Hand-over note after the visit to the bearing-ring plant

The customer machines steel rings and solvent-washes them. Two people now move each ring with a chain hoist and turn it by hand. They want one operator to do it with a pneumatic lifting manipulator on a floor-standing column, guided by hand.

**The work.** Rated load 150 kg. The ring weighs 138 kg by the customer's figures, more than its plain shape would: 450 mm across, 92 thick, 112 bore, with a 262 mm hub standing 18 proud on both faces. It lies flat on posts under its hub, the rim free. The hub faces are finished and must not be clamped.

**What it must do**
- Take rings with the rim's underside 250 mm above the floor and set them down flat at up to 1,250 mm.
- Turn a ring through 90 degrees and set it on edge at up to 750 mm.
- Do this up to 2.5 m from the column's centre, over 300 degrees.
- Rise 1 m in 4 s.
- Move up or down with under 100 N at the grips. Parked, it must resist a 100 N push there.
- Grip with twice the ring's weight in hand, even with an oil film.
- Drop nothing if air fails or a hose bursts, and never release a ring in mid-air. EN 14238 applies.

**The site**
- No electrics near the washer. Works air is 0.7 MPa, 0.8 at most, 1,600 Nl/min at the drop.
- Crane girders at 4.2 m. The foot must fit 550 mm square on a concrete floor; no pit or foundation.
- Their workshop crane lifts 500 kg.
- Two shifts, indoors.

**Business.** We expect about 60 of this size a year, each with a tool for one customer's workpiece, so the rest should stay common. It is a middle-priced product: reliability sells it, but buyers do compare quotes.

**Making.** We have turning, milling, grinding, sawing, welding, sheet metal and painting within reach, and suppliers for castings, forgings, extrusions, mouldings, printed parts, rubber, plating and standard pneumatics.

---

**A load that hangs beside its support**

The clamp has to hold the ring by its rim, so a ring that lies flat hangs beside the tool's axis, not under it. I put the ring's centre 461 mm ahead of a tilt pin, and so 471 mm from the tool's vertical axis. A rope balancer would swing out of plumb under that offset. The arm must be rigid all the way to the clamp.

At full stretch the tool axis is 3.05 m from the column. The load gives 1.47 kN x 3.52 m = 5.2 kNm, and the machine's own weight adds about 4.5. I design the column for just under 10 kNm. A 168 x 8 tube has a section modulus of 154 cm³, so it sees about 63 MPa. Eight gussets spread this into a 470 mm base plate. With the plate pivoting on its edge, the worst anchor pulls about 12 kN; I specify four M20 anchors good for 22 kN.

**Lifting without tipping**

A carriage sliding on the column would need a tall mast and would carry the whole moment on its rollers. I choose a parallelogram: an arm 1,320 mm between pivots with a link 145 mm below it. The elbow carrier stays upright, so the lifting torque doesn't depend on where forearm and ring stand. It is about 335 kg x 9.81 x 1.32 m = 4.3 kNm with the arm level.

One 200 mm cylinder above the arm could supply that. But its leverage drifts from the load's cosine by about 7% between 14 degrees down and 47 up, which is near 230 N at the grips. A cylinder above that pulls and one below that pushes err in opposite directions. Together they stay within about 1.2%, so I use two.

Their levers are 218 mm with the arm level. At 0.7 MPa, 140 mm bores give (10.4 + 10.8) kN x 0.218 m = 4.6 kNm, or 4.5 after seal drag. The full load therefore balances at about 0.67 MPa. Standard bores jump from 125 to 160. A 125 pair would need 0.84 MPa, more than works air gives and more than the tank described below keeps through a full loaded stroke. A 160 barrel can't pass between the link bars, which stand 154 mm apart. So the cylinders are our own: drawn aluminium barrels, tie rods, and sand-cast A356 caps with 1.5 degrees of draft, machined where they seal. Each piston has one low-friction seal.

Balancing at 0.67 leaves almost nothing of a 0.7 MPa supply for valves and tubes. A 2:1 booster fills a 7 litre tank to 1.0 MPa, and a relay regulator meters from that.

The arm is 101.6 x 5 round tube, because a forearm standing sideways twists it. The link is two 50 x 20 x 2.5 box bars. With the forearm straight out, the link takes about 36 kN with the arm level and 53 kN with it at the top, or 27 kN a bar. A pinned bar would buckle near 25 kN; with both ends welded to the hubs, the limit is up to four times that. The long pivot pins bend, so they run in spherical roller bearings. An M16 stop rod limits the stroke. If the loaded arm loses its air at the bottom, the rod carries 4.2 kNm / 0.139 m = 30 kN, or 194 MPa.

**Three joints turned by hand**

Slew, elbow and swivel have no drive. Each has two taper roller bearings, cup backs together, on a hollow spindle. At the slew the load centres lie about 120 mm apart, so each bearing carries about 80 kN. Four M14 bolts at 85 kN keep the column flange shut to about 14 kNm.

The forearm bends the elbow with 3.0 kNm from the load and about 1.6 from its own parts. A 90 x 4 square tube sees 120 MPa at its root, where a strap doubles the tension flange. The beam then slopes down to a drop tube, which puts the tool at working height.

Each joint has a disc and a spring-applied caliper that air releases. At the slew, 4,000 N x 0.35 x 2 pads x 0.1415 m = 396 Nm. Rubber buffers stop the elbow at 150 degrees each way, before mast and handles reach the column. Slew and swivel have stop rings that clamp at any angle.

**Turning and gripping the ring**

A 100 mm cylinder turns the clamp through a 162 mm lever with the ring level. The ring and clamp ask about 750 Nm. Works air would give 794, too close; tank air gives 1,130. Check valves in both ports hold the angle.

The lower jaw is fixed. The upper one runs on a size 35 roller rail and a compact 100 mm cylinder draws it down with 4.9 kN. That force acts about 0.24 m from the jaw's contact, so the rail sees 1.2 kNm of its 2.6. The jaws are cut out round the hub, and a vee centres the rim.

**Air that remembers the ring**

There are two balance pressures, empty and loaded. "Loaded" is set only when a ring lies in the vee, the jaw has stopped and the grip has passed 0.55 MPa. Release first bleeds the lift cylinders. The jaws open only when both pressures have fallen between 0.25 and 0.40 MPa, which a hanging ring prevents. Burst valves sit in the lift ports and a check valve in the clamp's port.

Supply air enters the column and passes a rotary joint under the slew spindle. One conduit runs under the arm, up through the elbow spindle and inside the forearm to a six-passage joint at the swivel. Both valve boxes carry valves and tube entries in their fixed parts, so doors open freely.

**Making and putting together**

At 60 a year I avoid tooling beyond the casting patterns. Structural parts are S355, laser-cut or sawn, then welded; bearing seats are bored after welding, since heat would move them. Spindles and most pins are ground 42CrMo4. The elbow cover is printed in PA12. Cabinets are folded 1.5 mm sheet. Bearings, valves, the rail and the tilt and clamp cylinders are bought.

The column is levelled and anchored first. Then come the slew unit and head, the lower lift cylinder, link and arm, the upper lift cylinder, elbow carrier, forearm, swivel, and the tool in bench-built groups. For another customer's workpiece, only the clamp on the tilt pin is redesigned; balance and stops are set afresh.

**Check against the brief**

- 150 kg: balance met, at 0.67 MPa of the tank's 1.0. Life over two shifts isn't shown: fatigue of the welds at the column's foot and the forearm's root must be worked out before release, for a daily number of lifts that the buyer has yet to give.
- Flat rings, 250 to 1,250 mm: met, 176 to 1,460. On edge at 750: missed if the jaws are then lifted straight off, which takes 204 mm of the 875 and leaves 671. Lifted 110 mm past the hub and drawn off sideways, they allow 765, a thin margin to be tested. Before release the column must become 150 mm longer, which gives 671 + 150 = 821 straight off and a top at 3.86 m; the bottom stop must then be set lower, or flat rings would start at 326.
- Reach 2.5 m: met, 2.81 m to the tool axis with a ring flat at 1,250 mm and 2.65 with the jaws lifted past the hub of one on edge at 750.
- 300 degrees: met, 346.
- 1 m in 4 s: to be tested; the booster can sustain 0.3 m/s.
- Under 100 N: to be tested. Seal drag is 65 N, and the balance error, with the regulator set for mid-range, about 20, which leaves 15 for the regulator's hysteresis, the pivots and the oil cylinder named below; these must be added up before that cylinder is chosen.
- Parked against 100 N: to be tested. Of the three brakes the slew's is weakest, 396 Nm / 3.5 m = 113 N. The lift has none, and its give is still open.
- Grip: to be tested. With friction of 0.3, 2 x 4.9 x 0.3 = 2.9 kN, 2.2 times the ring's weight but only twice the rated load. With an oil film that 0.3 is only assumed: twice the ring's weight needs 0.28, so if the oiled lining measures less, it must be changed or the clamp cylinder enlarged. At the 0.55 MPa that sets "loaded" it is just 1.7 times the ring's weight, so that threshold must go up to 0.7 MPa, which gives the full 2.2, and the clamp regulator from 0.7 to 0.8, which the tank's 1.0 allows.
- Air failure, burst hose, release and EN 14238: provided for in part, as the oil cylinder and the higher grip threshold aren't in the model yet; then to be tested and assessed.
- No electrics: met, as valves, feelers and buttons all work by air. Whether seals, tubes and linings stand the solvent isn't shown; the buyer must name it.
- 1,600 Nl/min: to be tested. A full loaded stroke uses about 49 Nl in 4.3 s, and the booster doubles that to some 1,400.
- Girders at 4.2 m: met, 3.71 m, or 3.86 with the longer column. Foot: met, 470 mm; only the loose supply hose loops wider.
- 500 kg: about 430 without the added column length and oil cylinder, an estimate to be weighed.
- Price: not costed, which must be done before release.

Some weak spots stay open. There is no lift brake, so a blocked arm rests on trapped air and is springy. How far 100 N at the grips moves it must be calculated, and a rod lock added if it doesn't hold well enough for the buyer. If a ring is lost, dump valves act, but I estimate the tool still rises 0.4 m at up to 1.25 m/s. That can strike the operator and I don't accept it: no machine may leave without an oil cylinder between head and arm, whose flow fuse stays open at lifting speed and shuts at any faster rise. Its drag counts toward the 100 N at the grips. The model still lacks this oil cylinder, the longer column with its lower bottom stop, and the higher settings for the grip threshold and clamp regulator. With the elbow fully folded, a ring turned inward can touch the column's gussets or supply hose; the swivel's stop ring must be set against that on site.

design.py (build123d, millimetres) builds the pieces and their assembly, and ends with product, the parts list, where each made piece names the folder of its shop programs. Part 1 of 6:

FILE: design.py
"""Column-mounted pneumatic balancing manipulator, 150 kg, with a tilting clamp for steel rings."""

from functools import cache
from math import asin, atan2, cos, degrees, dist, hypot, radians, sin, sqrt, tan

from build123d import *


SLEW_AT, LIFT_AT, FOREARM_AT, TOOL_AT = 225.5, 10, 3, 231
LIFT_LOW, LIFT_HIGH = -14, 47  # as the stop nuts are set for this tool on a flat floor; over a pit, rod and cylinders reach -24, a stroke of 1500
AIR, AIR_MOST, BOOST = 0.7, 0.8, 1.0  # MPa
PAYLOAD = 150  # kg

# ---- Threads and fits
G18, G14, G38, G12 = 9.73, 13.16, 16.66, 20.96  # ISO 228 G1/8, G1/4, G3/8, G1/2
PITCH = {4: 0.7, 5: 0.8, 6: 1, 8: 1.25, 10: 1.5, 12: 1.75, 14: 2, 16: 1.5, 20: 1.5, G18: 0.907, G14: 1.337, G38: 1.337, G12: 1.814}
CLEAR = {4: 4.5, 5: 5.5, 6: 6.6, 8: 9, 10: 11, 12: 13.5, 14: 15.5, 16: 16.5, 20: 21}  # ISO 273
PLAY = 0.04  # off a pin that runs or slips in a reamed hole
FIT = 0.04  # interference of the taper bearings' cups, P7; half of it for other bearings and for bushes
CONE_FIT, CONE_PLAY = 0.02, 0.02  # m5 in the cone that lies on the spindle's shoulder, g6 in the one that the nut sets
RACE_PLAY, NEEDLE_PLAY = 0.005, 0.03  # h5 on the pin that is the needles' inner race, F6 under the needles as they are sold
SLIP = 0.4  # on a cut hole that takes a part to be welded
END_PLAY = 0.25  # at each end of a hub in a welded fork
PILOT = 3.2  # for a 4.2 tapping screw

# ---- Air fittings
MAIN_TUBE, LIFT_TUBE, COLLET, BRANCH_L = 12, 10, 4, 16
FEELER, FEELER_NOSE, FEELER_PRESS, FEELER_TRAVEL = (36, 18, 34), 10, 4, 5  # plunger valve, from its free tip
FEELER_SCREWS, FEELER_PORTS, FEELER_END = [(-12, -30), (12, -30)], (-8, 8), -FEELER_NOSE - FEELER[2] - COLLET
CARTRIDGE_D, CARTRIDGE_PITCH, CARTRIDGE_L, CARTRIDGE_TRAVEL, CARTRIDGE_NUT = 12, 1, 55, 8, 6  # threaded plunger valve, which switches after 1.5
CARTRIDGE_BARBS, CARTRIDGE_END, SENSOR_H = (-2.5, 2.5), -FEELER_NOSE - CARTRIDGE_L - 6, 18

# ---- Base and column
BASE, BASE_T, BASE_Z, BASE_HOLES, ANCHOR = 470, 20, 46, 410, 22
COLUMN_D, COLUMN_WALL, COLUMN_L = 168, 8, 1830
GUSSET_T, GUSSET_H, GUSSET_TOP = 10, 220, 122
SHORT_GUSSET, LONG_GUSSET = (125, 180), (168, 232)  # heel and toe, from the axis
FLANGE_D, FLANGE_T, FLANGE_BORE, FLANGE_PCD = 245, 20, 150, 212
M14_WASHER = (15, 28, 2.5)  # ISO 7089
INLET_Z, INLET_HOLE, COUPLER_AT, LOOP_COUPLER, COUPLER_L = 1800, 22, (56, -98, 1345), ((105, -265, 85), 35), 32
COLUMN_Z = BASE_Z + BASE_T
SLEW_Z = COLUMN_Z + COLUMN_L + FLANGE_T

# ---- Turned pieces are rows of (diameter, from, to), outside and inside
# Taper roller bearings to ISO 355: bore, outside, width, cup width
SLEW_BEARING, ELBOW_BEARING, SWIVEL_BEARING = (90, 140, 32, 24), (65, 100, 23, 17.5), (40, 68, 19, 14.5)
SLEW_NUT, ELBOW_NUT, SWIVEL_NUT = (90, 2, 120, 16), (65, 2, 85, 14), (40, 1.5, 58, 9)  # thread, pitch, outside, width
SLEW_SEAL, ELBOW_SEAL, SWIVEL_SEAL = (110, 140, 12), (80, 100, 10), (55, 68, 8)  # DIN 3760

# ---- Slew unit, from the top of the column
SLEW_D, SLEW_H, SLEW_FLANGE_T, SLEW_SEATS = 172, 129, 18, (24, 82)
EAR_T, EAR_SQUARE, EAR_R, EAR_PCD = 10, 176, 20, 204
SLEW_HOUSING = ([(FLANGE_BORE - SLIP, -8, 0), (240, 0, SLEW_FLANGE_T), (SLEW_D, SLEW_FLANGE_T, SLEW_H - EAR_T), (236, SLEW_H - EAR_T, SLEW_H)],
                [(140 - FIT, -8, SLEW_SEATS[0]), (128, *SLEW_SEATS), (140 - FIT, SLEW_SEATS[1], SLEW_H)])
SPINDLE_TOP, SPINDLE_END, SPINDLE_PILOT, SPINDLE_PCD, FLOOR_SEAT = 150, -26, 54, 86, (142, 1)  # eight M14 keep the flange shut to 15 kNm
SLEW_SPINDLE = ([(90, SPINDLE_END, -8), (87, -8, -4), (90 - CONE_PLAY, -4, 25), (89, 25, 79), (90 + CONE_FIT, 81, 114),
                 (110, 114, 131), (140, 131, SPINDLE_TOP), (SPINDLE_PILOT - SLIP, SPINDLE_TOP, 155)],
                [(G38, SPINDLE_END, -10), (36, -10, 155)])
DISC_T, SLEW_DISC, ELBOW_DISC, SWIVEL_DISC = 6, 315, 290, 154
RING_T, RING_W, RING_GAP, RING_PLAY, RING_BLOCK, DOG_W = 4, 14, 3, 0.25, (20, 14, 15), 20
SLEW_RING_Z, SLEW_DOG, SLEW_DOG_AT = 41, 205, 259
STOP_T, STOP_BEND = 10, 20  # plate of the slew and elbow stops, which take 250 N at the tool
PEG_R, PEG_D, PEG_W, PEG_DROP, PEG_L, PEG_SLOT, PEG_SLEEVE = 186, 18, 76, 85, 70, 35, (24, 52)  # in a hard blow the stop ring slips before the peg bends

# ---- Head: x toward the elbow, heights from the floor
HEAD_Z, FLOOR_T = SLEW_Z + SPINDLE_TOP - FLOOR_SEAT[1], 25
DECK_Z = HEAD_Z + FLOOR_T
HEAD_Y, HEAD_FRONT, HEAD_BACK, HEAD_H, HEAD_T, HEAD_BEND = 129, 68, -72, 672, 8, 12  # thickness of the uprights
HEAD_LIP, HEAD_LIP_FOOT, LIP_TAPER, BACK_H, BACK_T, LAND = 27, 58, 170, 370, 6, 6  # the lips clear the link by 5 a side
SPARE_X, FOOT_SPARE, FAR_SPARES = 38, 20, (335, 395)  # holes for accessories, from the deck
PIVOT_Z, LINK_GAP, CYLINDER_OFF = 2509, 145, 218
STRIP_W, STRIP_T, STRIP_CLAMP, LUG_X, LUG_SCREW, LUG = 42, 15, 91, 31, 10, (15, 22, 45)  # the lugs take the link's thrust; 5 mm fillet welds all round, clear of the strip's swing
TRUNNION_D, TRUNNION_BEARING, TRUNNION_SCREWS, TRUNNION_WINDOW, TRUNNION_H = 25, (25, 52, 15), 48, 38, 20
TRUNNION_HOUSING = ([(84, 0, TRUNNION_H)], [(52 - FIT / 2, 0, 15), (45, 15, TRUNNION_H)])
TRUNNION_SCALLOP = (CYLINDER_OFF - LINK_GAP, 88)  # so far up and so wide, round the link's boss
BRACKET, BRACKET_WALL, BRACKET_RIB, BRACKET_CHEEK = (80, 50, 62), 5, (22, 10), (28, 12)
BRACKET_X = HEAD_FRONT - 0.25  # each bracket's corner lies on its upright's bend
STOP_X, STOP_Y, STOP_Z, BARREL_D, BARREL_FLATS, STOP_BUFFER = 118, HEAD_Y - 1, 2305, 36, 26, (34, 14)  # sized for 31 kN: the loaded arm without air
STOP_SQUEEZE, STOP_NECK, BRACKET_HOLES = 3, 24, (26, 6, 4)  # each buffer gives so much, and then its collar's neck bears, steel on steel
STOP_COLLAR = [(STOP_NECK, 0, STOP_BUFFER[1] - STOP_SQUEEZE), (STOP_BUFFER[0], STOP_BUFFER[1] - STOP_SQUEEZE, STOP_BUFFER[1])]
STOP_FEELER, FLAG_L, FLAG_T = (16, 10, 51.5), 38, 3  # the feeler's free tip, from the near bracket's back
PEG_SCREWS, PEG_TAB, FLOOR_SPARE = [(-20, 147), (20, 147)], 160, (65, -162)
TANK_D, TANK_L, TANK_X, TANK_STRAPS, STRAP_T, STRAP_SCREWS, TANK_SEAM, GAUGE_Z = 150, 480, -150, (2410, 2650), 6, (-48, -33), 192, -70
FILTER_X, FILTER_Z, FILTER_SCREWS, FILTER_W, FILTER_AXIS = 30, 2220, 24, 54, -31
SHUT_OFF_W, MAINS_TAP = 40, (-12, -10, 25)
RISER_TOP, RISER_TURN, RISER_THREAD = DECK_Z + 30, DECK_Z + 42, 12  # the supply leaves the slew spindle through the far upright
RISER_L, RISER_SOCKET = RISER_TOP - SLEW_Z - SPINDLE_END, RISER_TOP - RISER_THREAD - RISER_TURN
HEAD_IN = HEAD_Y - HEAD_T

# ---- Parallelogram: x along the arm, from its pivot
ARM_L, ARM_D, ARM_WALL, ARM_NOSE, CAP_T = 1320, 101.6, 5, 18, 4
HUB_D, PIN_D, PIN_END, THRUST_D, THRUST_T, SHIM_T = 82.5, 35, 20, 56, 2, 1  # the shims are picked to suit each welded fork
ALIGNING, ALIGNING_RING, ALIGNING_RACE, NEEDLE = (35, 72, 28), 45, 65, (30, 42, 30)  # sealed 22207 follows the long pins as they bend; RNA6905 on the short tilt pin
HUB_BORE, LINK_TUBE, LINK_SOCKET = 62.5, (54, 8), 10  # the link is slim at the head, where the lower cylinder's ears pass
HUB_GAP = THRUST_T + SHIM_T + END_PLAY
UPPER_EYE, LOWER_EYE, EYE_D, EYE_W, EYE_H, LUG_T = (740, 180), (712, -178), 20, 25, 77, 12  # ISO 12240-4 K rod end
LUG_Y = EYE_W / 2 + THRUST_T + END_PLAY
STUD_X, STUD_D, STUD_NECK, STOP_EYE_D, STOP_EYE_W, STOP_EYE_H, STOP_ROD_L, STOP_PITCH = 140, 45, 28, 17, 14, 67, 320, 2  # ISO 12240-4 E rod end
BAR, BAR_WALL, BAR_Y, BAR_TIP = (20, 50), 2.5, 87, 35
LINK_CLIPS, LINK_CLIP_H = range(200, 1101, 225), 6

# ---- Lift cylinder: z along it, from its trunnion
BORE, BARREL_OD, BARREL_Z, BARREL_L = 140, 146, 112, 315  # on a stop with its buffer squeezed, each piston is still 4 or more off its cap
CYLINDER_CAP, CAP_FLANGE, CAP_SPIGOT, TIE_SQUARE, TIE_L, PORT_R, PORT_D, PORTS_Y = 146, 22, 9, 113, BARREL_L + 52, 52, 9, (0, 32)
NOSE_D, NOSE_L, RIB_T, RIB_H, DRAFT = 50, 62, 9, 34, 1.5
EAR_Y, EAR_W, EAR_END = 58, 18, 19
ROD_D, ROD_THREAD, PISTON_SEAT, PISTON_L, PISTON_WEB, UPPER_REACH, LOWER_REACH = 25, 36, 18, 30, 12, 451, 494  # reach: piston's back to the eye
BUSH, ROD_SEAL, WIPER, LIP, BAND, CORD = (25, 32, 30), (25, 32, 7), (25, 35, 10), (128, 6), (137, 7), 2.5
LIP_AT, BAND_AT, CORD_GROOVE, ROD_GROOVE = 5, 18, (136, 3, 6.3), (14, 3.3)  # each O-ring is squeezed 20%
PORT_FACE = (24, 2)  # ISO 1179 spot face
SEAL_SEAT = BUSH[2] + ROD_SEAL[2] - CAP_SPIGOT  # the air presses the rod seal on this shoulder
SPIGOT = [(BORE - 0.1, -CAP_SPIGOT, -CORD_GROOVE[2]), (CORD_GROOVE[0], -CORD_GROOVE[2], -CORD_GROOVE[1]), (BORE - 0.1, -CORD_GROOVE[1], 0)]
GLAND_BORE = [(BUSH[1] - FIT / 2, -CAP_SPIGOT, SEAL_SEAT), (26, SEAL_SEAT, NOSE_L - WIPER[2]), (WIPER[1], NOSE_L - WIPER[2], NOSE_L)]
PISTON_D, LIP_END, BAND_END = BORE - 0.6, LIP_AT + LIP[1], BAND_AT + BAND[1]
PISTON = ([(PISTON_D, 0, LIP_AT), (LIP[0], LIP_AT, LIP_END), (PISTON_D, LIP_END, BAND_AT), (BAND[0], BAND_AT, BAND_END), (PISTON_D, BAND_END, PISTON_L)],
          [(40, 0, PISTON_L - PISTON_WEB), (PISTON_SEAT, PISTON_L - PISTON_WEB, PISTON_L)])

# ---- Elbow carrier: from the arm's pin
SIDE_IN, SIDE_T, FRONT_X, FRONT_T, FRONT_Z, ELBOW_X = 103, 8, 84, 20, 92, 150  # thickness of the front
ELBOW_EAR_Z = (48, 102)
SIDE_Y = SIDE_IN + SIDE_T
PIN_PROUD = 0.5  # at each end, so that the pins' washers leave the side plates free to flex
ELBOW_D, ELBOW_Z, ELBOW_SEATS, SHELF_T = 120, (-55, 95), (-32, 60), 12
ELBOW_HOUSING = ([(ELBOW_D, *ELBOW_Z)], [(100 - FIT, ELBOW_Z[0], ELBOW_SEATS[0]), (90, *ELBOW_SEATS), (100 - FIT, ELBOW_SEATS[1], ELBOW_Z[1])])
COVER_Y, COVER_NOSE, COVER_X, COVER_CORNER, COVER_TOP, COVER_CHIN, COVER_TAIL, COVER_T = 72, 44, 229, 183, 100, -75, (38, -179), 3
STOP_SCREWS, SIDE_SCREW, STOP_TOP, STOP_TAB = [(32, 64), (-14, 58)], (55, -66), 120, (-42, 4)
STOP_TAB_Y, BRIDGE_SCREWS = 38, [(x, s * y) for s in (1, -1) for x, y in ((-32, 50), (-14, 73))]
ELBOW_SWING, BUFFER, BUFFER_AT, BUFFER_LUG_T = 150, (40, 32), (190, 165), 15  # the buffers meet the beam squarely, so far along it and so high
REEL_AT, REEL_D, REEL_W, REEL_SCREWS = (152, -213, 52), 132, 44, (62, 86)
REEL_WELLS = [(24, -68), (42, -74), (16, 75)]

# ---- Forearm: from the elbow axis, heights from the arm's pin
ELBOW_DISC_Z, ELBOW_PCD, ELBOW_SPARE_PCD, ROOT_D, ROOT_TOP, TAIL_Z, TAIL_T, TAIL_L, TAIL_W = 104, 102, 156, 90, 235, 124, 10, 160, 120
ROOT_Z, ROOT_BORE, ROOT_FIT, ROOT_WINDOW, ROOT_STRAP = ELBOW_DISC_Z + DISC_T, 70, 0.07, (34, 172), (620, 64, 6)
ROOT = ([(124, ROOT_Z, TAIL_Z), (ROOT_D, TAIL_Z, ROOT_TOP)], [(ROOT_BORE, ROOT_Z, ROOT_TOP)])
ELBOW_SPINDLE = ([(65, -71, -55), (62, -55, -51), (65 - CONE_PLAY, -51, -31), (64, -31, 57), (65 + CONE_FIT, 59, 83),
                  (80, 83, ROOT_Z), (ROOT_BORE + ROOT_FIT, ROOT_Z, ROOT_TOP - 10)],
                 [(30, -71, 130), (52, 130, ROOT_TOP - 10)])
BEAM, BEAM_WALL, BEAM_TIP, KNEE, REACH, SLOPE = 90, 4, 12, 1222, 1580, 45
DROP_D, DROP_WALL, DROP_Z, DROP_FLANGE_T, WINDOW, WINDOW_DROP = 76.1, 5, -563, 10, 50, 30
PACKER, PACKER_OFF = (12, 88, 3), 8
BEAM_Z = TAIL_Z + TAIL_T + BEAM / 2
SLOPE_L = (REACH - KNEE) / cos(radians(SLOPE))
CROSS_Z = BEAM_Z - (REACH - KNEE) * tan(radians(SLOPE))
DROP_L = CROSS_Z + (BEAM / 2 - CAP_T) / cos(radians(SLOPE)) - DROP_Z - DROP_FLANGE_T

# ---- Tool swivel: heights from its top face
SWIVEL_FLANGE, SWIVEL_FLANGE_T, SWIVEL_PCD, SWIVEL_RING_D, SWIVEL_END, SWIVEL_SEATS, SWIVEL_DISC_PCD = 122, 16, 104, 96, -125, (-94, -37), 84
SWIVEL_HOUSING = ([(115, SWIVEL_END, -110), (SWIVEL_RING_D, -110, -82), (82, -82, -57), (85, -57, -SWIVEL_FLANGE_T), (SWIVEL_FLANGE, -SWIVEL_FLANGE_T, 0)],
                  [(68 - FIT, SWIVEL_END, SWIVEL_SEATS[0]), (60, *SWIVEL_SEATS), (68 - FIT, SWIVEL_SEATS[1], -4), (80, -4, 0)])
SLEEVE_SEAT, SLEEVE_Z, FORK_Z, FORK_T, SLEEVE_SCREWS = 42, -160, -224, 10, (-176, -199)
SWIVEL_SPINDLE = ([(40, -235, -224), (37.5, -224, -221), (SLEEVE_SEAT - PLAY, -221, SLEEVE_Z), (55, SLEEVE_Z, -113),
                   (40 + CONE_FIT, -113, -93), (39, -91, -38), (40 - CONE_PLAY, -38, -21), (37.5, -21, -18), (40, -18, -7)],
                  [(18.5, -235, -27), (20, -27, -7)])  # inside
SLEEVE = ([(55, FORK_Z + FORK_T, SLEEVE_Z)], [(SLEEVE_SEAT, FORK_Z + FORK_T, SLEEVE_Z)])
AIR_JOINT_D, AIR_JOINT_H, AIR_JOINT_KEY, AIR_JOINT_PORTS, BARB_Z = 50, 70, (8, 31), (30, 12), -30  # ports: circles on the body and on the stem
SWIVEL_RING_Z, SWIVEL_DOG, SWIVEL_DOG_AT, SWIVEL_PEG_R, SWIVEL_PEG_AT, SWIVEL_PEG_L = -106, 100, -12, 92, 222, 138
FORK_X, CHEEK_T, PLUMB_Z, PLUMB_D, JACK_Y, BRAKE_FOOT = 44, 10, -288, 25, 68, (-113, -203)

# ---- Brakes: x outward from the disc's rim, z from its middle
JAW_GAP, PAD_T, JAW_T, SPINE, BRAKE_STROKE, FLOAT, FLOAT_PLAY = 7, 4, 23, 32, 1, 1.5, 0.2
BIG_SPRING, SMALL_SPRING = 4000, 1500  # N: springs apply the brakes, the boosted air lifts them
# bore, cylinder across, screw square, screw, pad, pad's x, body width, fixed jaw's x, side holes, side screw
BIG_BRAKE = (80, 96, 72, 8, 28, -16, 100, -32, [(-20, -19), (6, -19)], 8)
SMALL_BRAKE = (50, 64, 46.5, 6, 16, -9, 68, -17, [(24, -19), (24, 4)], 6)
BRAKE_H, FIXED_JAW_T, BRAKE_CHEEK_T = 43, 9, 4
BRAKE_LUG_PLATE, BRAKE_LUG_T = 15, 14  # faced to thickness and bare where the float bushes slide
CHEEK_Y = SMALL_BRAKE[6] / 2 + FLOAT_PLAY

# ---- Mast: x toward the jaws
MAST, MAST_WALL, MAST_TOP, MAST_END, MAST_CAP_Y, MAST_CAP_T, WING_T = 70, 5, -267, -1285, 84, 10, 8
COLLARS, COLLAR, COLLAR_T, COLLAR_HOLES = (-797, -1120), (100, 56), 8, (80, 34)
BOX_STRAPS, BOX_STRAP, BOX_SCREWS = (-444, -601), (176, 22, 6), 124
TILT_AT, TILT_PIN_D, TILT_CHEEK_R, TILT_CHEEK_T, TILT_Y, HANGER_AT, CRANK_D = (10, -1350), 30, 68, 12, 150, (-74, -725), 32
TILT_HUB_D = 56
TILT_BORE, TILT_CASE, TILT_TIES, TILT_BODY, LIMITER_Z, LIMITER_T = 100, 112, 89, (42, 400), 443, 15  # ISO 15552, stroke 220

# ---- Handle frame
HANDLE_D, HANDLE_WALL, HANDLE_BEND, HANDLE_L, HANDLE_TIP = 22, 2, 45, 600, 4
HANDLE_CORNER, GRIP_AT, POST_FROM, GRIP_D, FOOT_T, BRACE_T = (-310, 95), (-420, 189), 35, 32, 5, 8
WING_L = dist(HANDLE_CORNER, GRIP_AT)
WING_AT = degrees(atan2(GRIP_AT[1] - HANDLE_CORNER[1], GRIP_AT[0] - HANDLE_CORNER[0]))
POST_AT = (HANDLE_CORNER[0] + POST_FROM * cos(radians(WING_AT)), HANDLE_CORNER[1] + POST_FROM * sin(radians(WING_AT)))
STATION_L, SWITCH_L, STATIONS_Z, SWITCH_Z, LEVER_Z = 100, 56, (-892, -1300), -1032, -1175
LEVER_FACE, FINGER_GAP = 36, 25
BUTTON_NECK = (22, 12)  # M22 x 1.5

# ---- Cabinets: width, height, depth
SHEET, SHEET_BEND, LID_LIP, LID_LAP, LID_GAP = 1.5, 1.5, 18, 12, 1
CABINET, CABINET_Z, CABINET_SCREWS, CABINET_WAY, WAY_D, CABINET_PILLAR = (210, 300, 126), 2335, (188, 200), (0, -116), 54, (-90, 0)
LIFT_LOOP = 117  # the lower cylinder's tube loops so far into the cabinet, and pays out through the grommet as the arm rises
VALVE_BOX, VALVE_BOX_Z, BOX_PILLAR = (270, 328, 104), -494, (-116, 56)
HINGES, HINGE_SCREWS, KNUCKLE = (-100, 100), (14, 32), (-4.5, -17)  # from the lid's corner; the knuckle lies at the free edge of its lip
LOCK_OFF, LOCK_GRIP = 32, 17.5  # from the pillar, and from the door's face to the cam
BOX_ELBOWS, BOX_CLIPS, BOX_SIDE_Z, BOX_GLANDS, BOX_GLAND_Z = (0, -36), (148, -148), 38, (-40, -90, -5), 70
BOX_KEY, BOX_PAD, BOX_PAD_X, CHAIN_Y, CHAIN_LINKS, CHAIN_PITCH = (-90, 0), (12, 40, 2), 125, 140, 21, 12
BOX_SPARES, CABINET_SPARES = [(-59, 101), (-53, 76), (-89, 85), (99, 74), (75, 0), (98, -76), (-56, -74), (-92, -82), (-63, -49)], [(72, 80), (12, 60), (-35, 80)]
INLET_GLAND, BRAKE_GLAND, MAINS_GLAND, SIGNAL_GLAND = (80, 30), (-60, 60), (30, 52), (-78, 22)
BOOSTER_Z, BOOSTER_H, BOOSTER_BLOCK, BOOSTER_SCREWS, BOOSTER_PORTS = 78, 62, 66, [(-50, 34), (50, 34)], (-11, 11)  # ports: in and out
CLIP_H, CLIP_STUD, ARM_CLIPS, ARM_CLIP_AT, MAST_CLIPS, ARM_CONDUIT, CLAMP_CONDUIT = 24, 5, (150, 370, 590, 820, 1050), 29, (-850, -1165), 18, 16

# ---- Valves: middle on the box's back, size, bonnet and push-in ports (x, y, tube), on a side where y reaches it and else on top
TALL, SPOOL, LOGIC, REGULATOR, SHUTTLE, RESERVOIR = (44, 36, 57), (90, 28, 34), (50, 36, 32), (44, 44, 37), (40, 24, 20), (36, 70, 60)
BALANCE = (REGULATOR, 45, {"in": (16, -16, 4), "out": (0, -22, 4)})
THRESHOLD = (LOGIC, 0, {"in": (4, 10, 4), "out": (-6, -6, 4), "lift": (14, -8, 4)})
CABINET_VALVES = {
    "manifold": ((62, 66), TALL, 0, {"in": (0, 18, 12), "relay": (0, -18, 12), "tool": (-12, 8, 6), "empty": (14, -9, 4), "loaded": (2, -4, 4)}),
    "relay": ((62, -22), (70, 70, 57), 22, {"in": (0, 35, 12), "out": (0, -35, 12), "pilot": (-27, 22, 4)}),
    "blocker": ((62, -104), (52, 44, 57), 0, {"in": (0, 22, 12), "lower": (14, -12, 10), "upper": (16, 3, 10), "pilot": (-2, 14, 4), "bleed": (-18, 14, 4)}),
    "empty": ((-40, 95), *BALANCE), "loaded": ((10, 95), *BALANCE),
    "selector": ((-42, 10), (60, 30, 32), 0, {"empty": (-8, 15, 4), "loaded": (14, 15, 4), "out": (19, -10, 4), "set": (6, -4, 4), "reset": (-8, -4, 4), "upper": (-20, 8, 4), "lower": (25, 0, 4)}),
    "lock-up": ((7, 25), (30, 36, 32), 0, {"mains": (-2, 5, 4), "in": (-9, 12, 6), "out": (6, -10, 6)}),
    "lowering": ((-5, -52), LOGIC, 0, {"hold": (6, 10, 4), "blocker": (18, 0, 4), "bleed": (14, -11, 4), "release": (-4, -8, 4), "onward": (-16, 10, 4)}),
    "upper": ((-60, -34), *THRESHOLD), "lower": ((-60, -76), *THRESHOLD),
    "brakes": ((-62, -120), LOGIC, 0, {"in": (-14, 8, 4), "slew": (2, -6, 6), "elbow": (14, -2, 6), "hold": (0, 10, 4)}),
}
BOX_VALVES = {
    "manifold": ((0, 90), LOGIC, 0, {"in": (-12, 4, 6), "regulator": (16, 0, 4), "buttons": (12, -10, 4), "tilt": (0, -6, 6), "reservoir": (4, 10, 4), "memory": (-10, -10, 4)}),
    "regulator": ((85, 5), REGULATOR, 45, {"in": (-16, 16, 4), "out": (16, -16, 4)}),
    "load": ((-75, 118), LOGIC, 0, {"in": (10, -6, 4), "out": (-8, -2, 4), "latch": (4, 10, 4)}),
    "clamp": ((-60, -84), SPOOL, 0, {"in": (20, 6, 4), "shut": (-6, -6, 4), "open": (-4, 6, 4), "reset": (8, 6, 4), "grip": (32, -7, 4), "permit": (30, 3, 4)}),
    "buttons": ((80, -70), SPOOL, 0, {"far post": (30, -2, 10), "near post": (14, -2, 10), "in": (-22, -9, 4), "grip": (-30, -6, 4), "release": (-34, 6, 4), "brakes": (-23, 6, 4), "live": (-12, 6, 4), "run": (-12, -6, 4)}),
    "timer": ((-20, 10), LOGIC, 0, {"in": (-10, 4, 4), "out": (8, -6, 4), "clear": (4, 8, 4)}),
    "stop": ((2, 135), LOGIC, 0, {"in": (-12, 4, 6), "out": (0, 8, 6), "tap": (8, -8, 4), "pilot": (18, 0, 4)}),
    "memory": ((0, -36), LOGIC, 0, {"in": (0, 10, 4), "hands": (16, 0, 4), "out": (0, -8, 4), "set": (-10, 8, 4), "reset": (-18, 0, 4)}),
    "shuttle": ((10, -76), SHUTTLE, 0, {"open": (6, -6, 4), "jaw": (4, 3, 4), "out": (-12, 6, 4)}),
    "reservoir": ((50, 118), RESERVOIR, 0, {"in": (0, 10, 4), "out": (6, -16, 4)}),
    "brake": ((34, 10), LOGIC, 0, {"in": (3, 9, 4), "pilot": (14, -6, 4), "arm": (-14, 10, 4), "swivel": (-10, 0, 4)}),
}

# ---- Clamp: from the tilt pin
BODY, BODY_WALL, BODY_X, BODY_Z = 60, 8, 80, (-262, 193)
RAIL, RAIL_Z, RAIL_HOLES, CARRIAGE, CARRIAGE_Z, CARRIAGE_HOLES = (34, 30), (-10, 190), range(10, 190, 40), (100, 152, 48), 74, (82, 62)  # size 35 roller rail, long carriage
BODY_FACE, RAIL_SEAT = BODY_X + BODY / 2, (1, RAIL_Z[0] - 4)  # the rail's seat is milled so deep and so far down, after welding
RAIL_X = BODY_FACE - RAIL_SEAT[0]
JAW_X = RAIL_X + CARRIAGE[2]
JAW_W, JAW_FRONT, JAW_PLATE_T, UPRIGHT_T, UPRIGHT_TOP, UPRIGHT_Y, LINING_T, LINING_X = 380, 440, 10, 12, 147, (-116, 68), 4, 195
LINING_SCREWS = [(225, -165), (225, 165), (415, -165), (415, 165)]
RING_X, RING_D, RING_H, RING_TOP, RING_HUB, RING_HUB_H, RING_BORE = 461, 450, 92, -9, 262, 18, 112
UPPER_JAW_Z = RING_TOP + 2 * LINING_T
LOWER_JAW_Z = RING_TOP - RING_H - 2 * LINING_T
CRANK_AT, CRANK_Y, CRANK_T = (132, 105), 67, 15
GUIDE_Z, GUIDE_T, GUIDE_Y, GUIDE_VEE = -64, 10, 110, 25
CLAMP_AT, CLAMP_BORE, CLAMP_CASE, CLAMP_H, CLAMP_SHELF_Z, CLAMP_SHELF_T, CLAMP_LUG_Z, CLAMP_LUG_T, CLAMP_OPEN = (90, -92), 100, 115, 117, -84, 20, 65, 20, 40  # ISO 21287
SHELF_RIM, SHELF_GUSSET = 16, (38, 70, 12)
JAW_FEELER, JAW_FEELER_GAP = (178, 22), 4  # without a ring the jaw closes 10 further
SPHERICAL_T = 8  # DIN 6319 pair on each side of the jaw's lug
CLAMP_SHOULDER, CLAMP_THREAD = CLAMP_LUG_Z - SPHERICAL_T - CLAMP_SHELF_Z, CLAMP_LUG_T + 2 * SPHERICAL_T + 18


# ======== Ways of drawing

BOTTOM, TOP = (Align.CENTER, Align.CENTER, Align.MIN), (Align.CENTER, Align.CENTER, Align.MAX)
X, Y, Z = Vector(1, 0, 0), Vector(0, 1, 0), Vector(0, 0, 1)


def aim(x, y, z, way=Z, along=None):
    """A place whose z points that way, and whose x runs along."""
    return Location(Plane((x, y, z), x_dir=along or (Y if abs(way.X) > 0.5 else X), z_dir=way))


def side(y, x=0, z=0):
    """For a plate drawn in x and z, which lies from y toward -y."""
    return aim(x, y, z, -Y)


def circle(d, count, start=0):
    return [(d / 2 * cos(radians(start + 360 * k / count)), d / 2 * sin(radians(start + 360 * k / count))) for k in range(count)]


def corners(w, h=None, x=0, y=0):
    return [(x + i * w / 2, y + j * (h or w) / 2) for i in (-1, 1) for j in (-1, 1)]


def both(half):
    """An outline from its half on +y."""
    return [*half, *[(x, -y, *r) for x, y, *r in reversed(half)]]


def outline(*points):
    """A flat outline; a third number rounds that corner."""
    with BuildSketch() as s:
        Polygon(*[p[:2] for p in points], align=None)
        for x, y, *r in points:
            if r:
                fillet(s.vertices().sort_by_distance((x, y, 0))[0], r[0])
    return s.sketch


def contour(rows, way, c):
    """(r, z) along rows; way is 1 outside and -1 in a bore. Edges that stand free get a chamfer, those of grooves and pipe threads none."""
    ds, points = [way * d for d, _, _ in rows], []
    for k, (d, z0, z1) in enumerate(rows):
        low, high = [c and d != G38 and all(ds[k] > v + 3 * c for v in others) for others in (ds[:k], ds[k + 1:])]
        points += [(d / 2 - way * c, z0), (d / 2, z0 + c)] if low else [(d / 2, z0)]
        points += [(d / 2, z1 - c), (d / 2 - way * c, z1)] if high else [(d / 2, z1)]
    return points


def section(outside, inside=(), c=0.5):
    """The half section of a turned piece, ready to revolve."""
    bore = contour(inside, -1, c) if inside else [(0, outside[0][1]), (0, outside[-1][2])]
    return Plane.XZ * outline(*contour(outside, 1, c), *reversed(bore))


def through(points, d):
    """Holes along z, right through."""
    with Locations(*points):
        Hole(d / 2)


def drilled(places, d, depth):
    with Locations(*places):
        Cylinder(d / 2, depth, align=TOP, mode=Mode.SUBTRACT)


def core(d):
    """The tap drill."""
    return round((d - PITCH[d]) * 10 + 0.01) / 10


def blind(places, d, depth):
    """Holes that end in the drill's point."""
    drilled(places, d, depth)
    with Locations(*[p * Pos(0, 0, -depth) for p in places]):
        Cone(0, d / 2, d / 2 / tan(radians(59)), align=TOP, mode=Mode.SUBTRACT)


def tapped(places, d, depth):
    """Blind threads, drilled three pitches deeper."""
    drilled(places, d, depth)
    blind(places, core(d), depth + 3 * PITCH[d])


def box_section(w, h, wall):
    with BuildSketch() as s:
        RectangleRounded(w, h, 2 * wall)
        RectangleRounded(w - 2 * wall, h - 2 * wall, wall, mode=Mode.SUBTRACT)
    return s.sketch


def tube_section(d, wall):
    with BuildSketch() as s:
        Circle(d / 2)
        Circle(d / 2 - wall, mode=Mode.SUBTRACT)
    return s.sketch


def angle_section(x0, x1, high, t, r):
    """A sheet that lies from x0 to x1 and is bent up there; drawn in x and z, at y = 0."""
    return Plane.XZ * outline((x0, 0), (x1, 0, r + t), (x1, high), (x1 - t, high), (x1 - t, t, r), (x0, t))


# ======== Base and column

def make_base_plate():
    with BuildPart() as p:
        with BuildSketch():
            RectangleRounded(BASE, BASE, 25)
        extrude(amount=BASE_T)
        through(corners(BASE_HOLES), 12)
        through(circle(BASE_HOLES, 4), ANCHOR)  # M20 floor anchors
        through([(0, 0)], 40)  # drains the column
    return p.part


def make_column():
    with BuildPart() as p:
        extrude(tube_section(COLUMN_D, COLUMN_WALL), COLUMN_L)
        drilled([side(-COLUMN_D / 2, z=INLET_Z - COLUMN_Z)], INLET_HOLE, 2 * COLUMN_WALL)
    return p.part


def gusset(heel, toe):
    r = COLUMN_D / 2
    with BuildPart() as p:
        extrude(outline((heel, 0), (toe, 0), (toe, 14, 10), (GUSSET_TOP, GUSSET_H, 18), (r, GUSSET_H), (r, 125)), GUSSET_T)
    return p.part


def make_short_gusset():
    return gusset(*SHORT_GUSSET)


def make_long_gusset():
    return gusset(*LONG_GUSSET)


def make_column_flange():
    with BuildPart() as p:
        Cylinder(FLANGE_D / 2, FLANGE_T, align=BOTTOM)
        through([(0, 0)], FLANGE_BORE)
        through(circle(FLANGE_PCD, 4), CLEAR[14])
    return p.part


# ======== Slew unit

def make_slew_housing():
    with BuildPart() as p:
        revolve(section(*SLEW_HOUSING), Axis.Z)
        with BuildSketch(Plane.XY.offset(SLEW_H - EAR_T)):  # four ears carry the disc
            Circle(FLANGE_D / 2)
            RectangleRounded(EAR_SQUARE, EAR_SQUARE, EAR_R, rotation=45, mode=Mode.SUBTRACT)
        extrude(amount=EAR_T, mode=Mode.SUBTRACT)
        drilled([Pos(x, y, SLEW_H) for x, y in circle(EAR_PCD, 4)], CLEAR[6], EAR_T)
        drilled([Pos(x, y, SLEW_FLANGE_T) for x, y in circle(FLANGE_PCD, 4)], CLEAR[14], SLEW_FLANGE_T)
    return p.part


def make_slew_spindle():
    with BuildPart() as p:
        revolve(section(*SLEW_SPINDLE), Axis.Z)
        tapped([Pos(x, y, SPINDLE_TOP) for x, y in circle(SPINDLE_PCD, 8, 22.5)], 14, 22)
    return p.part


def disc(d, bore, pcd, hole):
    with BuildPart() as p:
        Cylinder(d / 2, DISC_T, align=BOTTOM)
        through([(0, 0)], bore)
        through(circle(pcd, 4), hole)
    return p.part


def make_slew_disc():
    return disc(SLEW_DISC, 150, EAR_PCD, 6)


def ring_plate(d, dog=0):
    """Half of a stop ring, on +x."""
    r, (long, _, wide) = d / 2, RING_BLOCK
    with BuildPart() as p:
        with BuildSketch():
            Circle(r + RING_W)
            Rectangle(2 * (wide + RING_GAP), d + 2 * (long + 7))
            if dog:
                add(outline(*both([(r / 2, 0.6 * r), (dog - 0.2 * dog, DOG_W / 2, 20), (dog, DOG_W / 2, 4)])))
            Circle(r + RING_PLAY / 2, mode=Mode.SUBTRACT)
            split(bisect_by=Plane.YZ.offset(RING_GAP / 2))
        extrude(amount=RING_T)
    return p.part


def make_slew_dog_plate():
    return ring_plate(SLEW_D, SLEW_DOG)


def make_slew_ring_plate():
    return ring_plate(SLEW_D)


def block(hole):
    with BuildPart() as p:
        Box(*RING_BLOCK, align=BOTTOM)
        through([(0, 0)], hole)
    return p.part


def make_ring_block():
    return block(CLEAR[8])


def make_tapped_block():
    return block(8)


def make_peg_bracket():
    """Drawn upside down, x outward."""
    end = PEG_R + STOP_T / 2
    with BuildPart() as p:
        extrude(angle_section(HEAD_Y + LAND, end, PEG_DROP, STOP_T, STOP_BEND), PEG_W / 2, both=True)
        for s in (-1, 1):
            extrude(Plane.YZ * outline((s * PEG_W / 2, 50), (s * PEG_W / 2, PEG_DROP), (s * PEG_D, PEG_DROP)), end, dir=X, mode=Mode.SUBTRACT)
        with Locations((end, 0, PEG_DROP)):
            Box(3 * STOP_T, PEG_D, PEG_SLOT, align=TOP, mode=Mode.SUBTRACT)
        through([(y, x) for x, y in PEG_SCREWS], CLEAR[8])
    return p.part


PEG = ([(PEG_D, -PEG_L, PEG_SLOT)],)


def make_peg():
    with BuildPart() as p:
        revolve(section(*PEG), Axis.Z)
    return p.part


# ======== Head

def make_head_floor():
    front, back, y = HEAD_FRONT + LAND, HEAD_BACK - LAND, HEAD_Y + LAND
    with BuildPart() as p:
        extrude(outline((back, -y, 8), (30, -y, 20), (52, -178, 14), (front + 10, -178, 14), (front, -y + 20), (front, y, 8),
                        (PEG_W / 2, y, 6), (PEG_W / 2, PEG_TAB, 6), (-PEG_W / 2, PEG_TAB, 6), (-PEG_W / 2, y, 6), (back, y, 8)), FLOOR_T)
        through([(0, 0)], SPINDLE_PILOT)
        drilled([aim(0, 0, 0, -Z)], *FLOOR_SEAT)  # faced after welding
        through(circle(SPINDLE_PCD, 8, 22.5), CLEAR[14])
        through(PEG_SCREWS, 8)
        through([FLOOR_SPARE], 10.5)
    return p.part


def upright(far, stock=0):
    """x toward the elbow, y up from the deck, z inward; the stock lies on the lip's edge."""
    pivot, lip, foot = PIVOT_Z - DECK_Z, HEAD_LIP + stock, HEAD_LIP_FOOT + stock
    with BuildPart() as p:
        extrude(angle_section(HEAD_BACK, HEAD_FRONT, foot, HEAD_T, HEAD_BEND), HEAD_H, dir=Y)
        extrude(Plane.YZ * outline((0, foot), (LIP_TAPER, lip), (HEAD_H, lip), (HEAD_H, foot)), HEAD_FRONT, dir=X, mode=Mode.SUBTRACT)
        extrude(outline((HEAD_BACK, BACK_H), (-48, HEAD_H - 8), (-40, HEAD_H), (HEAD_BACK, HEAD_H)), HEAD_T, dir=Z, mode=Mode.SUBTRACT)
        with BuildSketch():
            with Locations((0, pivot - LINK_GAP)):
                SlotOverall(PIN_D + 7, PIN_D + SLIP)  # the link's pin is set along this
            with Locations((0, pivot + CYLINDER_OFF), (0, pivot - CYLINDER_OFF)):
                RectangleRounded(TRUNNION_WINDOW, TRUNNION_WINDOW, 10)
                with Locations(*corners(TRUNNION_SCREWS)):
                    Circle(CLEAR[8] / 2)
        extrude(amount=HEAD_T, mode=Mode.SUBTRACT)
        through([(0, pivot)], PIN_D)
        through([(0, pivot - STRIP_CLAMP)], CLEAR[10])
        through([(SPARE_X, FOOT_SPARE)], CLEAR[8])
        if far:
            through([(SPARE_X, y) for y in FAR_SPARES], CLEAR[8])
            through([(x, z - DECK_Z) for x in STRAP_SCREWS for z in TANK_STRAPS], 6)
            through([(FILTER_X + s * FILTER_SCREWS / 2, FILTER_Z - DECK_Z) for s in (-1, 1)], CLEAR[6])
            through([(0, RISER_TURN - DECK_Z)], INLET_HOLE)
            mirror(about=Plane.YZ, mode=Mode.REPLACE)
    return p.part


def make_left_upright():
    return upright(False)


def make_right_upright():
    return upright(True)


def valve_screws(size, at):
    return [(at[0] + s * (size[0] / 2 - 6), at[1] + s * (size[1] / 2 - 6)) for s in (-1, 1)]


CABINET_VALVE_SCREWS, BOX_VALVE_SCREWS = [[s for at, size, *_ in valves.values() for s in valve_screws(size, at)] for valves in (CABINET_VALVES, BOX_VALVES)]


def make_head_back():
    """Seen from the cabinet, about the cabinet's middle."""
    with BuildPart() as p:
        with Locations((0, DECK_Z + BACK_H / 2 - CABINET_Z)):
            Box(2 * HEAD_IN, BACK_H, BACK_T, align=BOTTOM)
        through(corners(*CABINET_SCREWS), 6)
        through([CABINET_PILLAR], CLEAR[6])
        through(CABINET_VALVE_SCREWS, 5)
        through([CABINET_WAY], WAY_D)
    return p.part


def make_levelling_lug():
    with BuildPart() as p:
        Box(LUG[1], LUG[2], LUG[0], align=(Align.MIN, Align.CENTER, Align.MIN))
        through([(LUG_SCREW, 0)], 14)
    return p.part

def make_levelling_strip():
    with BuildPart() as p:
        with BuildSketch():
            with Locations((0, -LINK_GAP / 2)):
                RectangleRounded(STRIP_W, LINK_GAP + STRIP_W, 12)
            with Locations((0, -STRIP_CLAMP)):
                SlotOverall(CLEAR[10] + 4, CLEAR[10], mode=Mode.SUBTRACT)
        extrude(amount=STRIP_T)
        through([(0, 0), (0, -LINK_GAP)], PIN_END)
    return p.part


def bracket(holes, d):
    """x from its back; holes from the stop rod."""
    w, t, h = BRACKET
    with BuildPart() as p:
        extrude(Pos(w / 2, 0) * box_section(w, t, BRACKET_WALL), h / 2, both=True)
        drilled([side(-t / 2, STOP_X - BRACKET_X + x) for x, _ in holes], d, t)
    return p.part


def make_stop_bracket():
    return bracket([(0, 0)], BARREL_D)


def make_spare_bracket():
    """On the far side, where no stop rod is fitted."""
    return bracket(circle(BRACKET_HOLES[0], 2), BRACKET_HOLES[1])


def make_bracket_cheek():
    """Ties the bracket's back to the upright's side."""
    with BuildPart() as p:
        Box(BRACKET_CHEEK[0], BRACKET[2], BRACKET_CHEEK[1], align=(Align.MAX, Align.CENTER, Align.MIN))
    return p.part


def make_bracket_rib():
    """Carries the stop's force into the upright. The upper one holds the stop feeler, whose tubes pass the lower one."""
    y = BRACKET[1] / 2 - BRACKET_WALL
    with BuildPart() as p:
        extrude(outline(*both([(0, y, BRACKET_WALL + 1), (BRACKET_RIB[0], y)])), BRACKET_RIB[1], dir=Z)
        through([(STOP_FEELER[0] - BRACKET_WALL, STOP_FEELER[1])], CARTRIDGE_D)
    return p.part


STOP_BARREL = ([(BARREL_D - 0.2, -BRACKET[1] / 2, BRACKET[1] / 2)],)


def make_stop_barrel():
    """Rocks in the bracket; the stop rod slides through it."""
    with BuildPart() as p:
        revolve(section(*STOP_BARREL), Axis.Z)
        drilled([aim(BARREL_D / 2, 0, 0, X)], CLEAR[16], BARREL_D)
        drilled([aim(s * BARREL_D / 2, 0, 0, s * X) for s in (1, -1)], STOP_BUFFER[0] + 2, (BARREL_D - BARREL_FLATS) / 2)  # seats for the buffers
        blind([Pos(x, y, BRACKET[1] / 2) for x, y in circle(BRACKET_HOLES[0], 2, 90)], *BRACKET_HOLES[1:])  # a pin spanner turns it to meet the rod
    return p.part


def make_stop_collar():
    """Screwed on the stop rod; the buffer sits on its neck."""
    with BuildPart() as p:
        revolve(section(STOP_COLLAR), Axis.Z)
        through([(0, 0)], 16)
    return p.part


def make_stop_flag():
    """Clamped between the upper stop nuts, so that it meets the feeler wherever they are set."""
    y = STOP_FEELER[1]
    with BuildPart() as p:
        extrude(outline((13, -13, 12), (13, y + 6, 12), (-FLAG_L - 6, y + 6, 4), (-FLAG_L - 6, y - 6, 4), (-24, y - 6, 6), (-10, -13, 10)), FLAG_T)
        through([(0, 0)], CLEAR[16])
    return p.part


def make_trunnion_housing():
    with BuildPart() as p:
        revolve(section(*TRUNNION_HOUSING), Axis.Z)
        through(corners(TRUNNION_SCREWS), 8)
        through([(0, TRUNNION_SCALLOP[0])], TRUNNION_SCALLOP[1])
    return p.part


def make_slew_brake_lug():
    """x from the disc's rim, y from its middle."""
    inner = -SLEW_DISC / 2 - HEAD_BACK + LAND
    with BuildPart() as p:
        extrude(outline((inner, 5), (22, 5, 5), (22, 34, 5), (inner, 42)), BRAKE_LUG_T)
        extrude(float_slots([(x, -z) for x, z in BIG_BRAKE[8]], BIG_BUSH), BRAKE_LUG_T, mode=Mode.SUBTRACT)
    return p.part


def make_tank_strap():
    with BuildPart() as p:
        extrude(outline((TANK_X - 20, -14, 5), (-24, -14, 5), (-24, 14, 5), (TANK_X - 20, 14, 5)), STRAP_T)
        through([(x, 0) for x in STRAP_SCREWS], CLEAR[6])
        through([(TANK_X, 0)], CLEAR[10])
    return p.part


# ======== Pins: every end is tapped for a screw and a wide washer

def pin_rows(d, length, play=PLAY):
    return ([(d - play, -length / 2, length / 2)],)


HEAD_PIN = ([(PIN_END - PLAY, -HEAD_Y - STRIP_T, -HEAD_Y), (PIN_D - PLAY, -HEAD_Y, HEAD_Y), (PIN_END - PLAY, HEAD_Y, HEAD_Y + STRIP_T)],)
ELBOW_PIN = pin_rows(PIN_D, 2 * (SIDE_Y + PIN_PROUD))
TRUNNION_SHAFT = pin_rows(TRUNNION_D, 2 * HEAD_IN)
EYE_PIN = pin_rows(EYE_D, 2 * (LUG_Y + LUG_T))
PLUMB_PIN = pin_rows(PLUMB_D, 2 * (FORK_X + CHEEK_T))
TILT_PIN = pin_rows(TILT_PIN_D, MAST + 2 * TILT_CHEEK_T, RACE_PLAY)
PIN_TAP = 20


def pin(rows, thread=10):
    with BuildPart() as p:
        revolve(section(*rows, c=1), Axis.Z)
        tapped([aim(0, 0, rows[0][-1][2]), aim(0, 0, rows[0][0][1], -Z)], thread, PIN_TAP if rows is not EYE_PIN else 16)
    return p.part


def make_head_pin():
    return pin(HEAD_PIN)


def make_elbow_pin():
    return pin(ELBOW_PIN, 12)


def make_trunnion_shaft():
    return pin(TRUNNION_SHAFT)


def make_eye_pin():
    return pin(EYE_PIN)


def make_plumb_pin():
    return pin(PLUMB_PIN)


def make_tilt_pin():
    return pin(TILT_PIN, 12)


# ======== Parallelogram

def hub_rows(fork, d=HUB_D, bore=HUB_BORE, bearing=ALIGNING):
    half = fork - HUB_GAP
    seat, tight = half - bearing[2], bearing[1] - FIT / 2
    return [(d, -half, half)], [(tight, -half, -seat), (bore, -seat, seat), (tight, seat, half)]


HEAD_HUB, ELBOW_HUB, TILT_HUB = hub_rows(HEAD_IN), hub_rows(SIDE_IN), hub_rows(MAST / 2, TILT_HUB_D, 36, NEEDLE)
BOSS_Y, BOSS_SEAT = BAR_Y - BAR[0] / 2, HEAD_HUB[1][2]
LINK_BOSS = ([(HUB_D, BOSS_Y, BOSS_SEAT[2])], [(LINK_TUBE[0] + 0.1, BOSS_Y, BOSS_Y + LINK_SOCKET), (HUB_BORE, BOSS_Y + LINK_SOCKET, BOSS_SEAT[1]), BOSS_SEAT])


def make_head_hub():
    with BuildPart() as p:
        revolve(section(*HEAD_HUB), Axis.Z)
    return p.part


def make_elbow_hub():
    with BuildPart() as p:
        revolve(section(*ELBOW_HUB), Axis.Z)
    return p.part


def make_link_boss():
    with BuildPart() as p:
        revolve(section(*LINK_BOSS), Axis.Z)
    return p.part


def make_link_tube():
    with BuildPart() as p:
        extrude(tube_section(*LINK_TUBE), BOSS_Y + LINK_SOCKET, both=True)
    return p.part


ARM_CLIP_PLACES = [Rot(ARM_CLIP_AT, 0, 0) * side(-ARM_D / 2, x) for x in ARM_CLIPS]


def make_arm_tube():
    """Lies on its side: z is the hubs' axis."""
    with BuildPart() as p:
        extrude(Plane.YZ.offset(-ARM_NOSE) * tube_section(ARM_D, ARM_WALL), ARM_L + 2 * ARM_NOSE)
        through([(0, 0), (ARM_L, 0)], HUB_D + 0.1)
        through([(STUD_X, 0)], STUD_D)
        drilled(ARM_CLIP_PLACES, CLIP_STUD, 2 * ARM_WALL)
    return p.part


def make_arm_cap():
    """Closes the tube's end on one side of the hub."""
    with BuildPart() as p:
        Cylinder(ARM_D / 2 - 2, CAP_T, align=BOTTOM)
        split(bisect_by=Plane.YZ.offset(sqrt((HUB_D / 2) ** 2 - ARM_NOSE ** 2)))
    return p.part


STUD_SHOULDER, STUD_END, STUD_CONE = STOP_Y - STOP_EYE_W / 2 - 0.2, STOP_Y + STOP_EYE_W / 2 + 0.2, (62, STOP_Y - 14)
ARM_STUD = ([(STOP_EYE_D - PLAY, -STUD_END, -STUD_SHOULDER), (STUD_NECK, -STUD_SHOULDER, -STUD_CONE[1]), (STUD_D - 0.1, -STUD_CONE[0], STUD_CONE[0]),
             (STUD_NECK, STUD_CONE[1], STUD_SHOULDER), (STOP_EYE_D - PLAY, STUD_SHOULDER, STUD_END)],)


def make_arm_stud():
    """The stop rod's eye sits on its journal."""
    with BuildPart() as p:
        revolve(section(*ARM_STUD), Axis.Z)
        tapped([aim(0, 0, STUD_END), aim(0, 0, -STUD_END, -Z)], 8, 12)
    return p.part


LUG_FOOT = sqrt((ARM_D / 2) ** 2 - LUG_Y ** 2)


def make_upper_lug():
    x, z = UPPER_EYE
    with BuildPart() as p:
        extrude(outline((x - 92, LUG_FOOT), (x + 4, LUG_FOOT), (x - 16, z - 72, 40), (x + 44, z + 8, 22), (x - 12, z + 38, 26), (x - 80, z - 62, 90)), LUG_T)
        through([UPPER_EYE], EYE_D)
    return p.part


def make_lower_lug():
    x, z = LOWER_EYE
    with BuildPart() as p:
        extrude(outline((x - 66, -LUG_FOOT), (x - 66, -64), (x - 58, -72), (x - 58, z + 30, 30), (x - 20, z - 28, 28), (x + 28, z - 28, 27), (x + 28, z + 40, 30), (x + 18, -LUG_FOOT)), LUG_T)
        through([LOWER_EYE], EYE_D)
    return p.part


def make_link_bar():
    """Lies flat; both ends are coped to the hubs."""
    with BuildPart() as p:
        extrude(Plane.YZ.offset(BAR_TIP) * box_section(BAR[1], BAR[0], BAR_WALL), ARM_L - 2 * BAR_TIP)
        through([(0, 0), (ARM_L, 0)], HUB_D)
        through([(x, 0) for x in (190, 240, 290, 990, 1090)], 5)  # for cable ties
    return p.part


# ======== Lift cylinder

def port_holes():
    """Two of G1/4 from the rim, and a hole from each into the barrel."""
    mouths = [aim(CYLINDER_CAP / 2, y, CAP_FLANGE / 2, X) for y in PORTS_Y]
    drilled(mouths, *PORT_FACE)
    tapped(mouths, G14, 12)
    blind(mouths, PORT_D, CYLINDER_CAP / 2 - PORT_R + PORT_D / 2)
    blind([aim(PORT_R, y, -CAP_SPIGOT, -Z) for y in PORTS_Y], PORT_D - 1, CAP_SPIGOT + CAP_FLANGE / 2)


def front_cap_casting():
    lean = tan(radians(DRAFT))
    with BuildPart() as p:
        with BuildSketch():
            RectangleRounded(CYLINDER_CAP, CYLINDER_CAP, 16)
        extrude(amount=CAP_FLANGE, taper=DRAFT)
        with Locations((0, 0, CAP_FLANGE)):
            Cone(NOSE_D / 2 + (NOSE_L - CAP_FLANGE) * lean, NOSE_D / 2, NOSE_L - CAP_FLANGE, align=BOTTOM)
        for turn in (45, 135):
            foot, top = Rot(0, 0, turn) * outline(*both([(-64, RIB_T / 2), (64, RIB_T / 2)])), Rot(0, 0, turn) * outline(*both([(-22, RIB_T / 2 - RIB_H * lean), (22, RIB_T / 2 - RIB_H * lean)]))
            loft([Pos(0, 0, CAP_FLANGE) * foot, Pos(0, 0, CAP_FLANGE + RIB_H) * top])
        fillet([e for e in p.edges() if abs(e.center().Z - CAP_FLANGE) < 0.01 and max(abs(e.center().X), abs(e.center().Y)) < 60], 2)
    return p.part


def make_front_cap():
    with BuildPart() as p:
        add(front_cap_casting())
        revolve(section(SPIGOT, c=0), Axis.Z)
        chamfer(p.edges().group_by(Axis.Z)[0], 0.5)
        revolve(Plane.XZ * outline((0, -CAP_SPIGOT), *contour(GLAND_BORE, -1, 0.5), (0, NOSE_L)), Axis.Z, mode=Mode.SUBTRACT)
        through(corners(TIE_SQUARE), CLEAR[10])
        port_holes()
    return p.part


def rear_cap_casting():
    lean, high = tan(radians(DRAFT)), BARREL_Z - CAP_FLANGE
    with BuildPart() as ear:
        with BuildSketch(Plane.XZ):
            with BuildLine():
                top = ThreePointArc((-EAR_END, BARREL_Z), (0, BARREL_Z + EAR_END), (EAR_END, BARREL_Z))
                Polyline(top @ 1, (EAR_END + high * lean, CAP_FLANGE), (-EAR_END - high * lean, CAP_FLANGE), top @ 0)
            make_face()
        extrude(amount=EAR_W, both=True)
        thin = (high + EAR_END) * lean
        extrude(Plane.YZ * outline((-EAR_W / 2 - thin, CAP_FLANGE), (EAR_W / 2 + thin, CAP_FLANGE), (EAR_W / 2, BARREL_Z + EAR_END + 1), (-EAR_W / 2, BARREL_Z + EAR_END + 1)), 30, both=True, mode=Mode.INTERSECT)
    with BuildPart() as p:
        with BuildSketch():
            RectangleRounded(CYLINDER_CAP, CYLINDER_CAP, 16)
        extrude(amount=CAP_FLANGE, taper=DRAFT)
        with Locations((0, EAR_Y), (0, -EAR_Y)):
            add(ear.part)
        fillet([e for e in p.edges() if abs(e.center().Z - CAP_FLANGE) < 0.01 and abs(e.center().X) < 30 and abs(e.center().Y) < 71.5], 2.5)
    return p.part
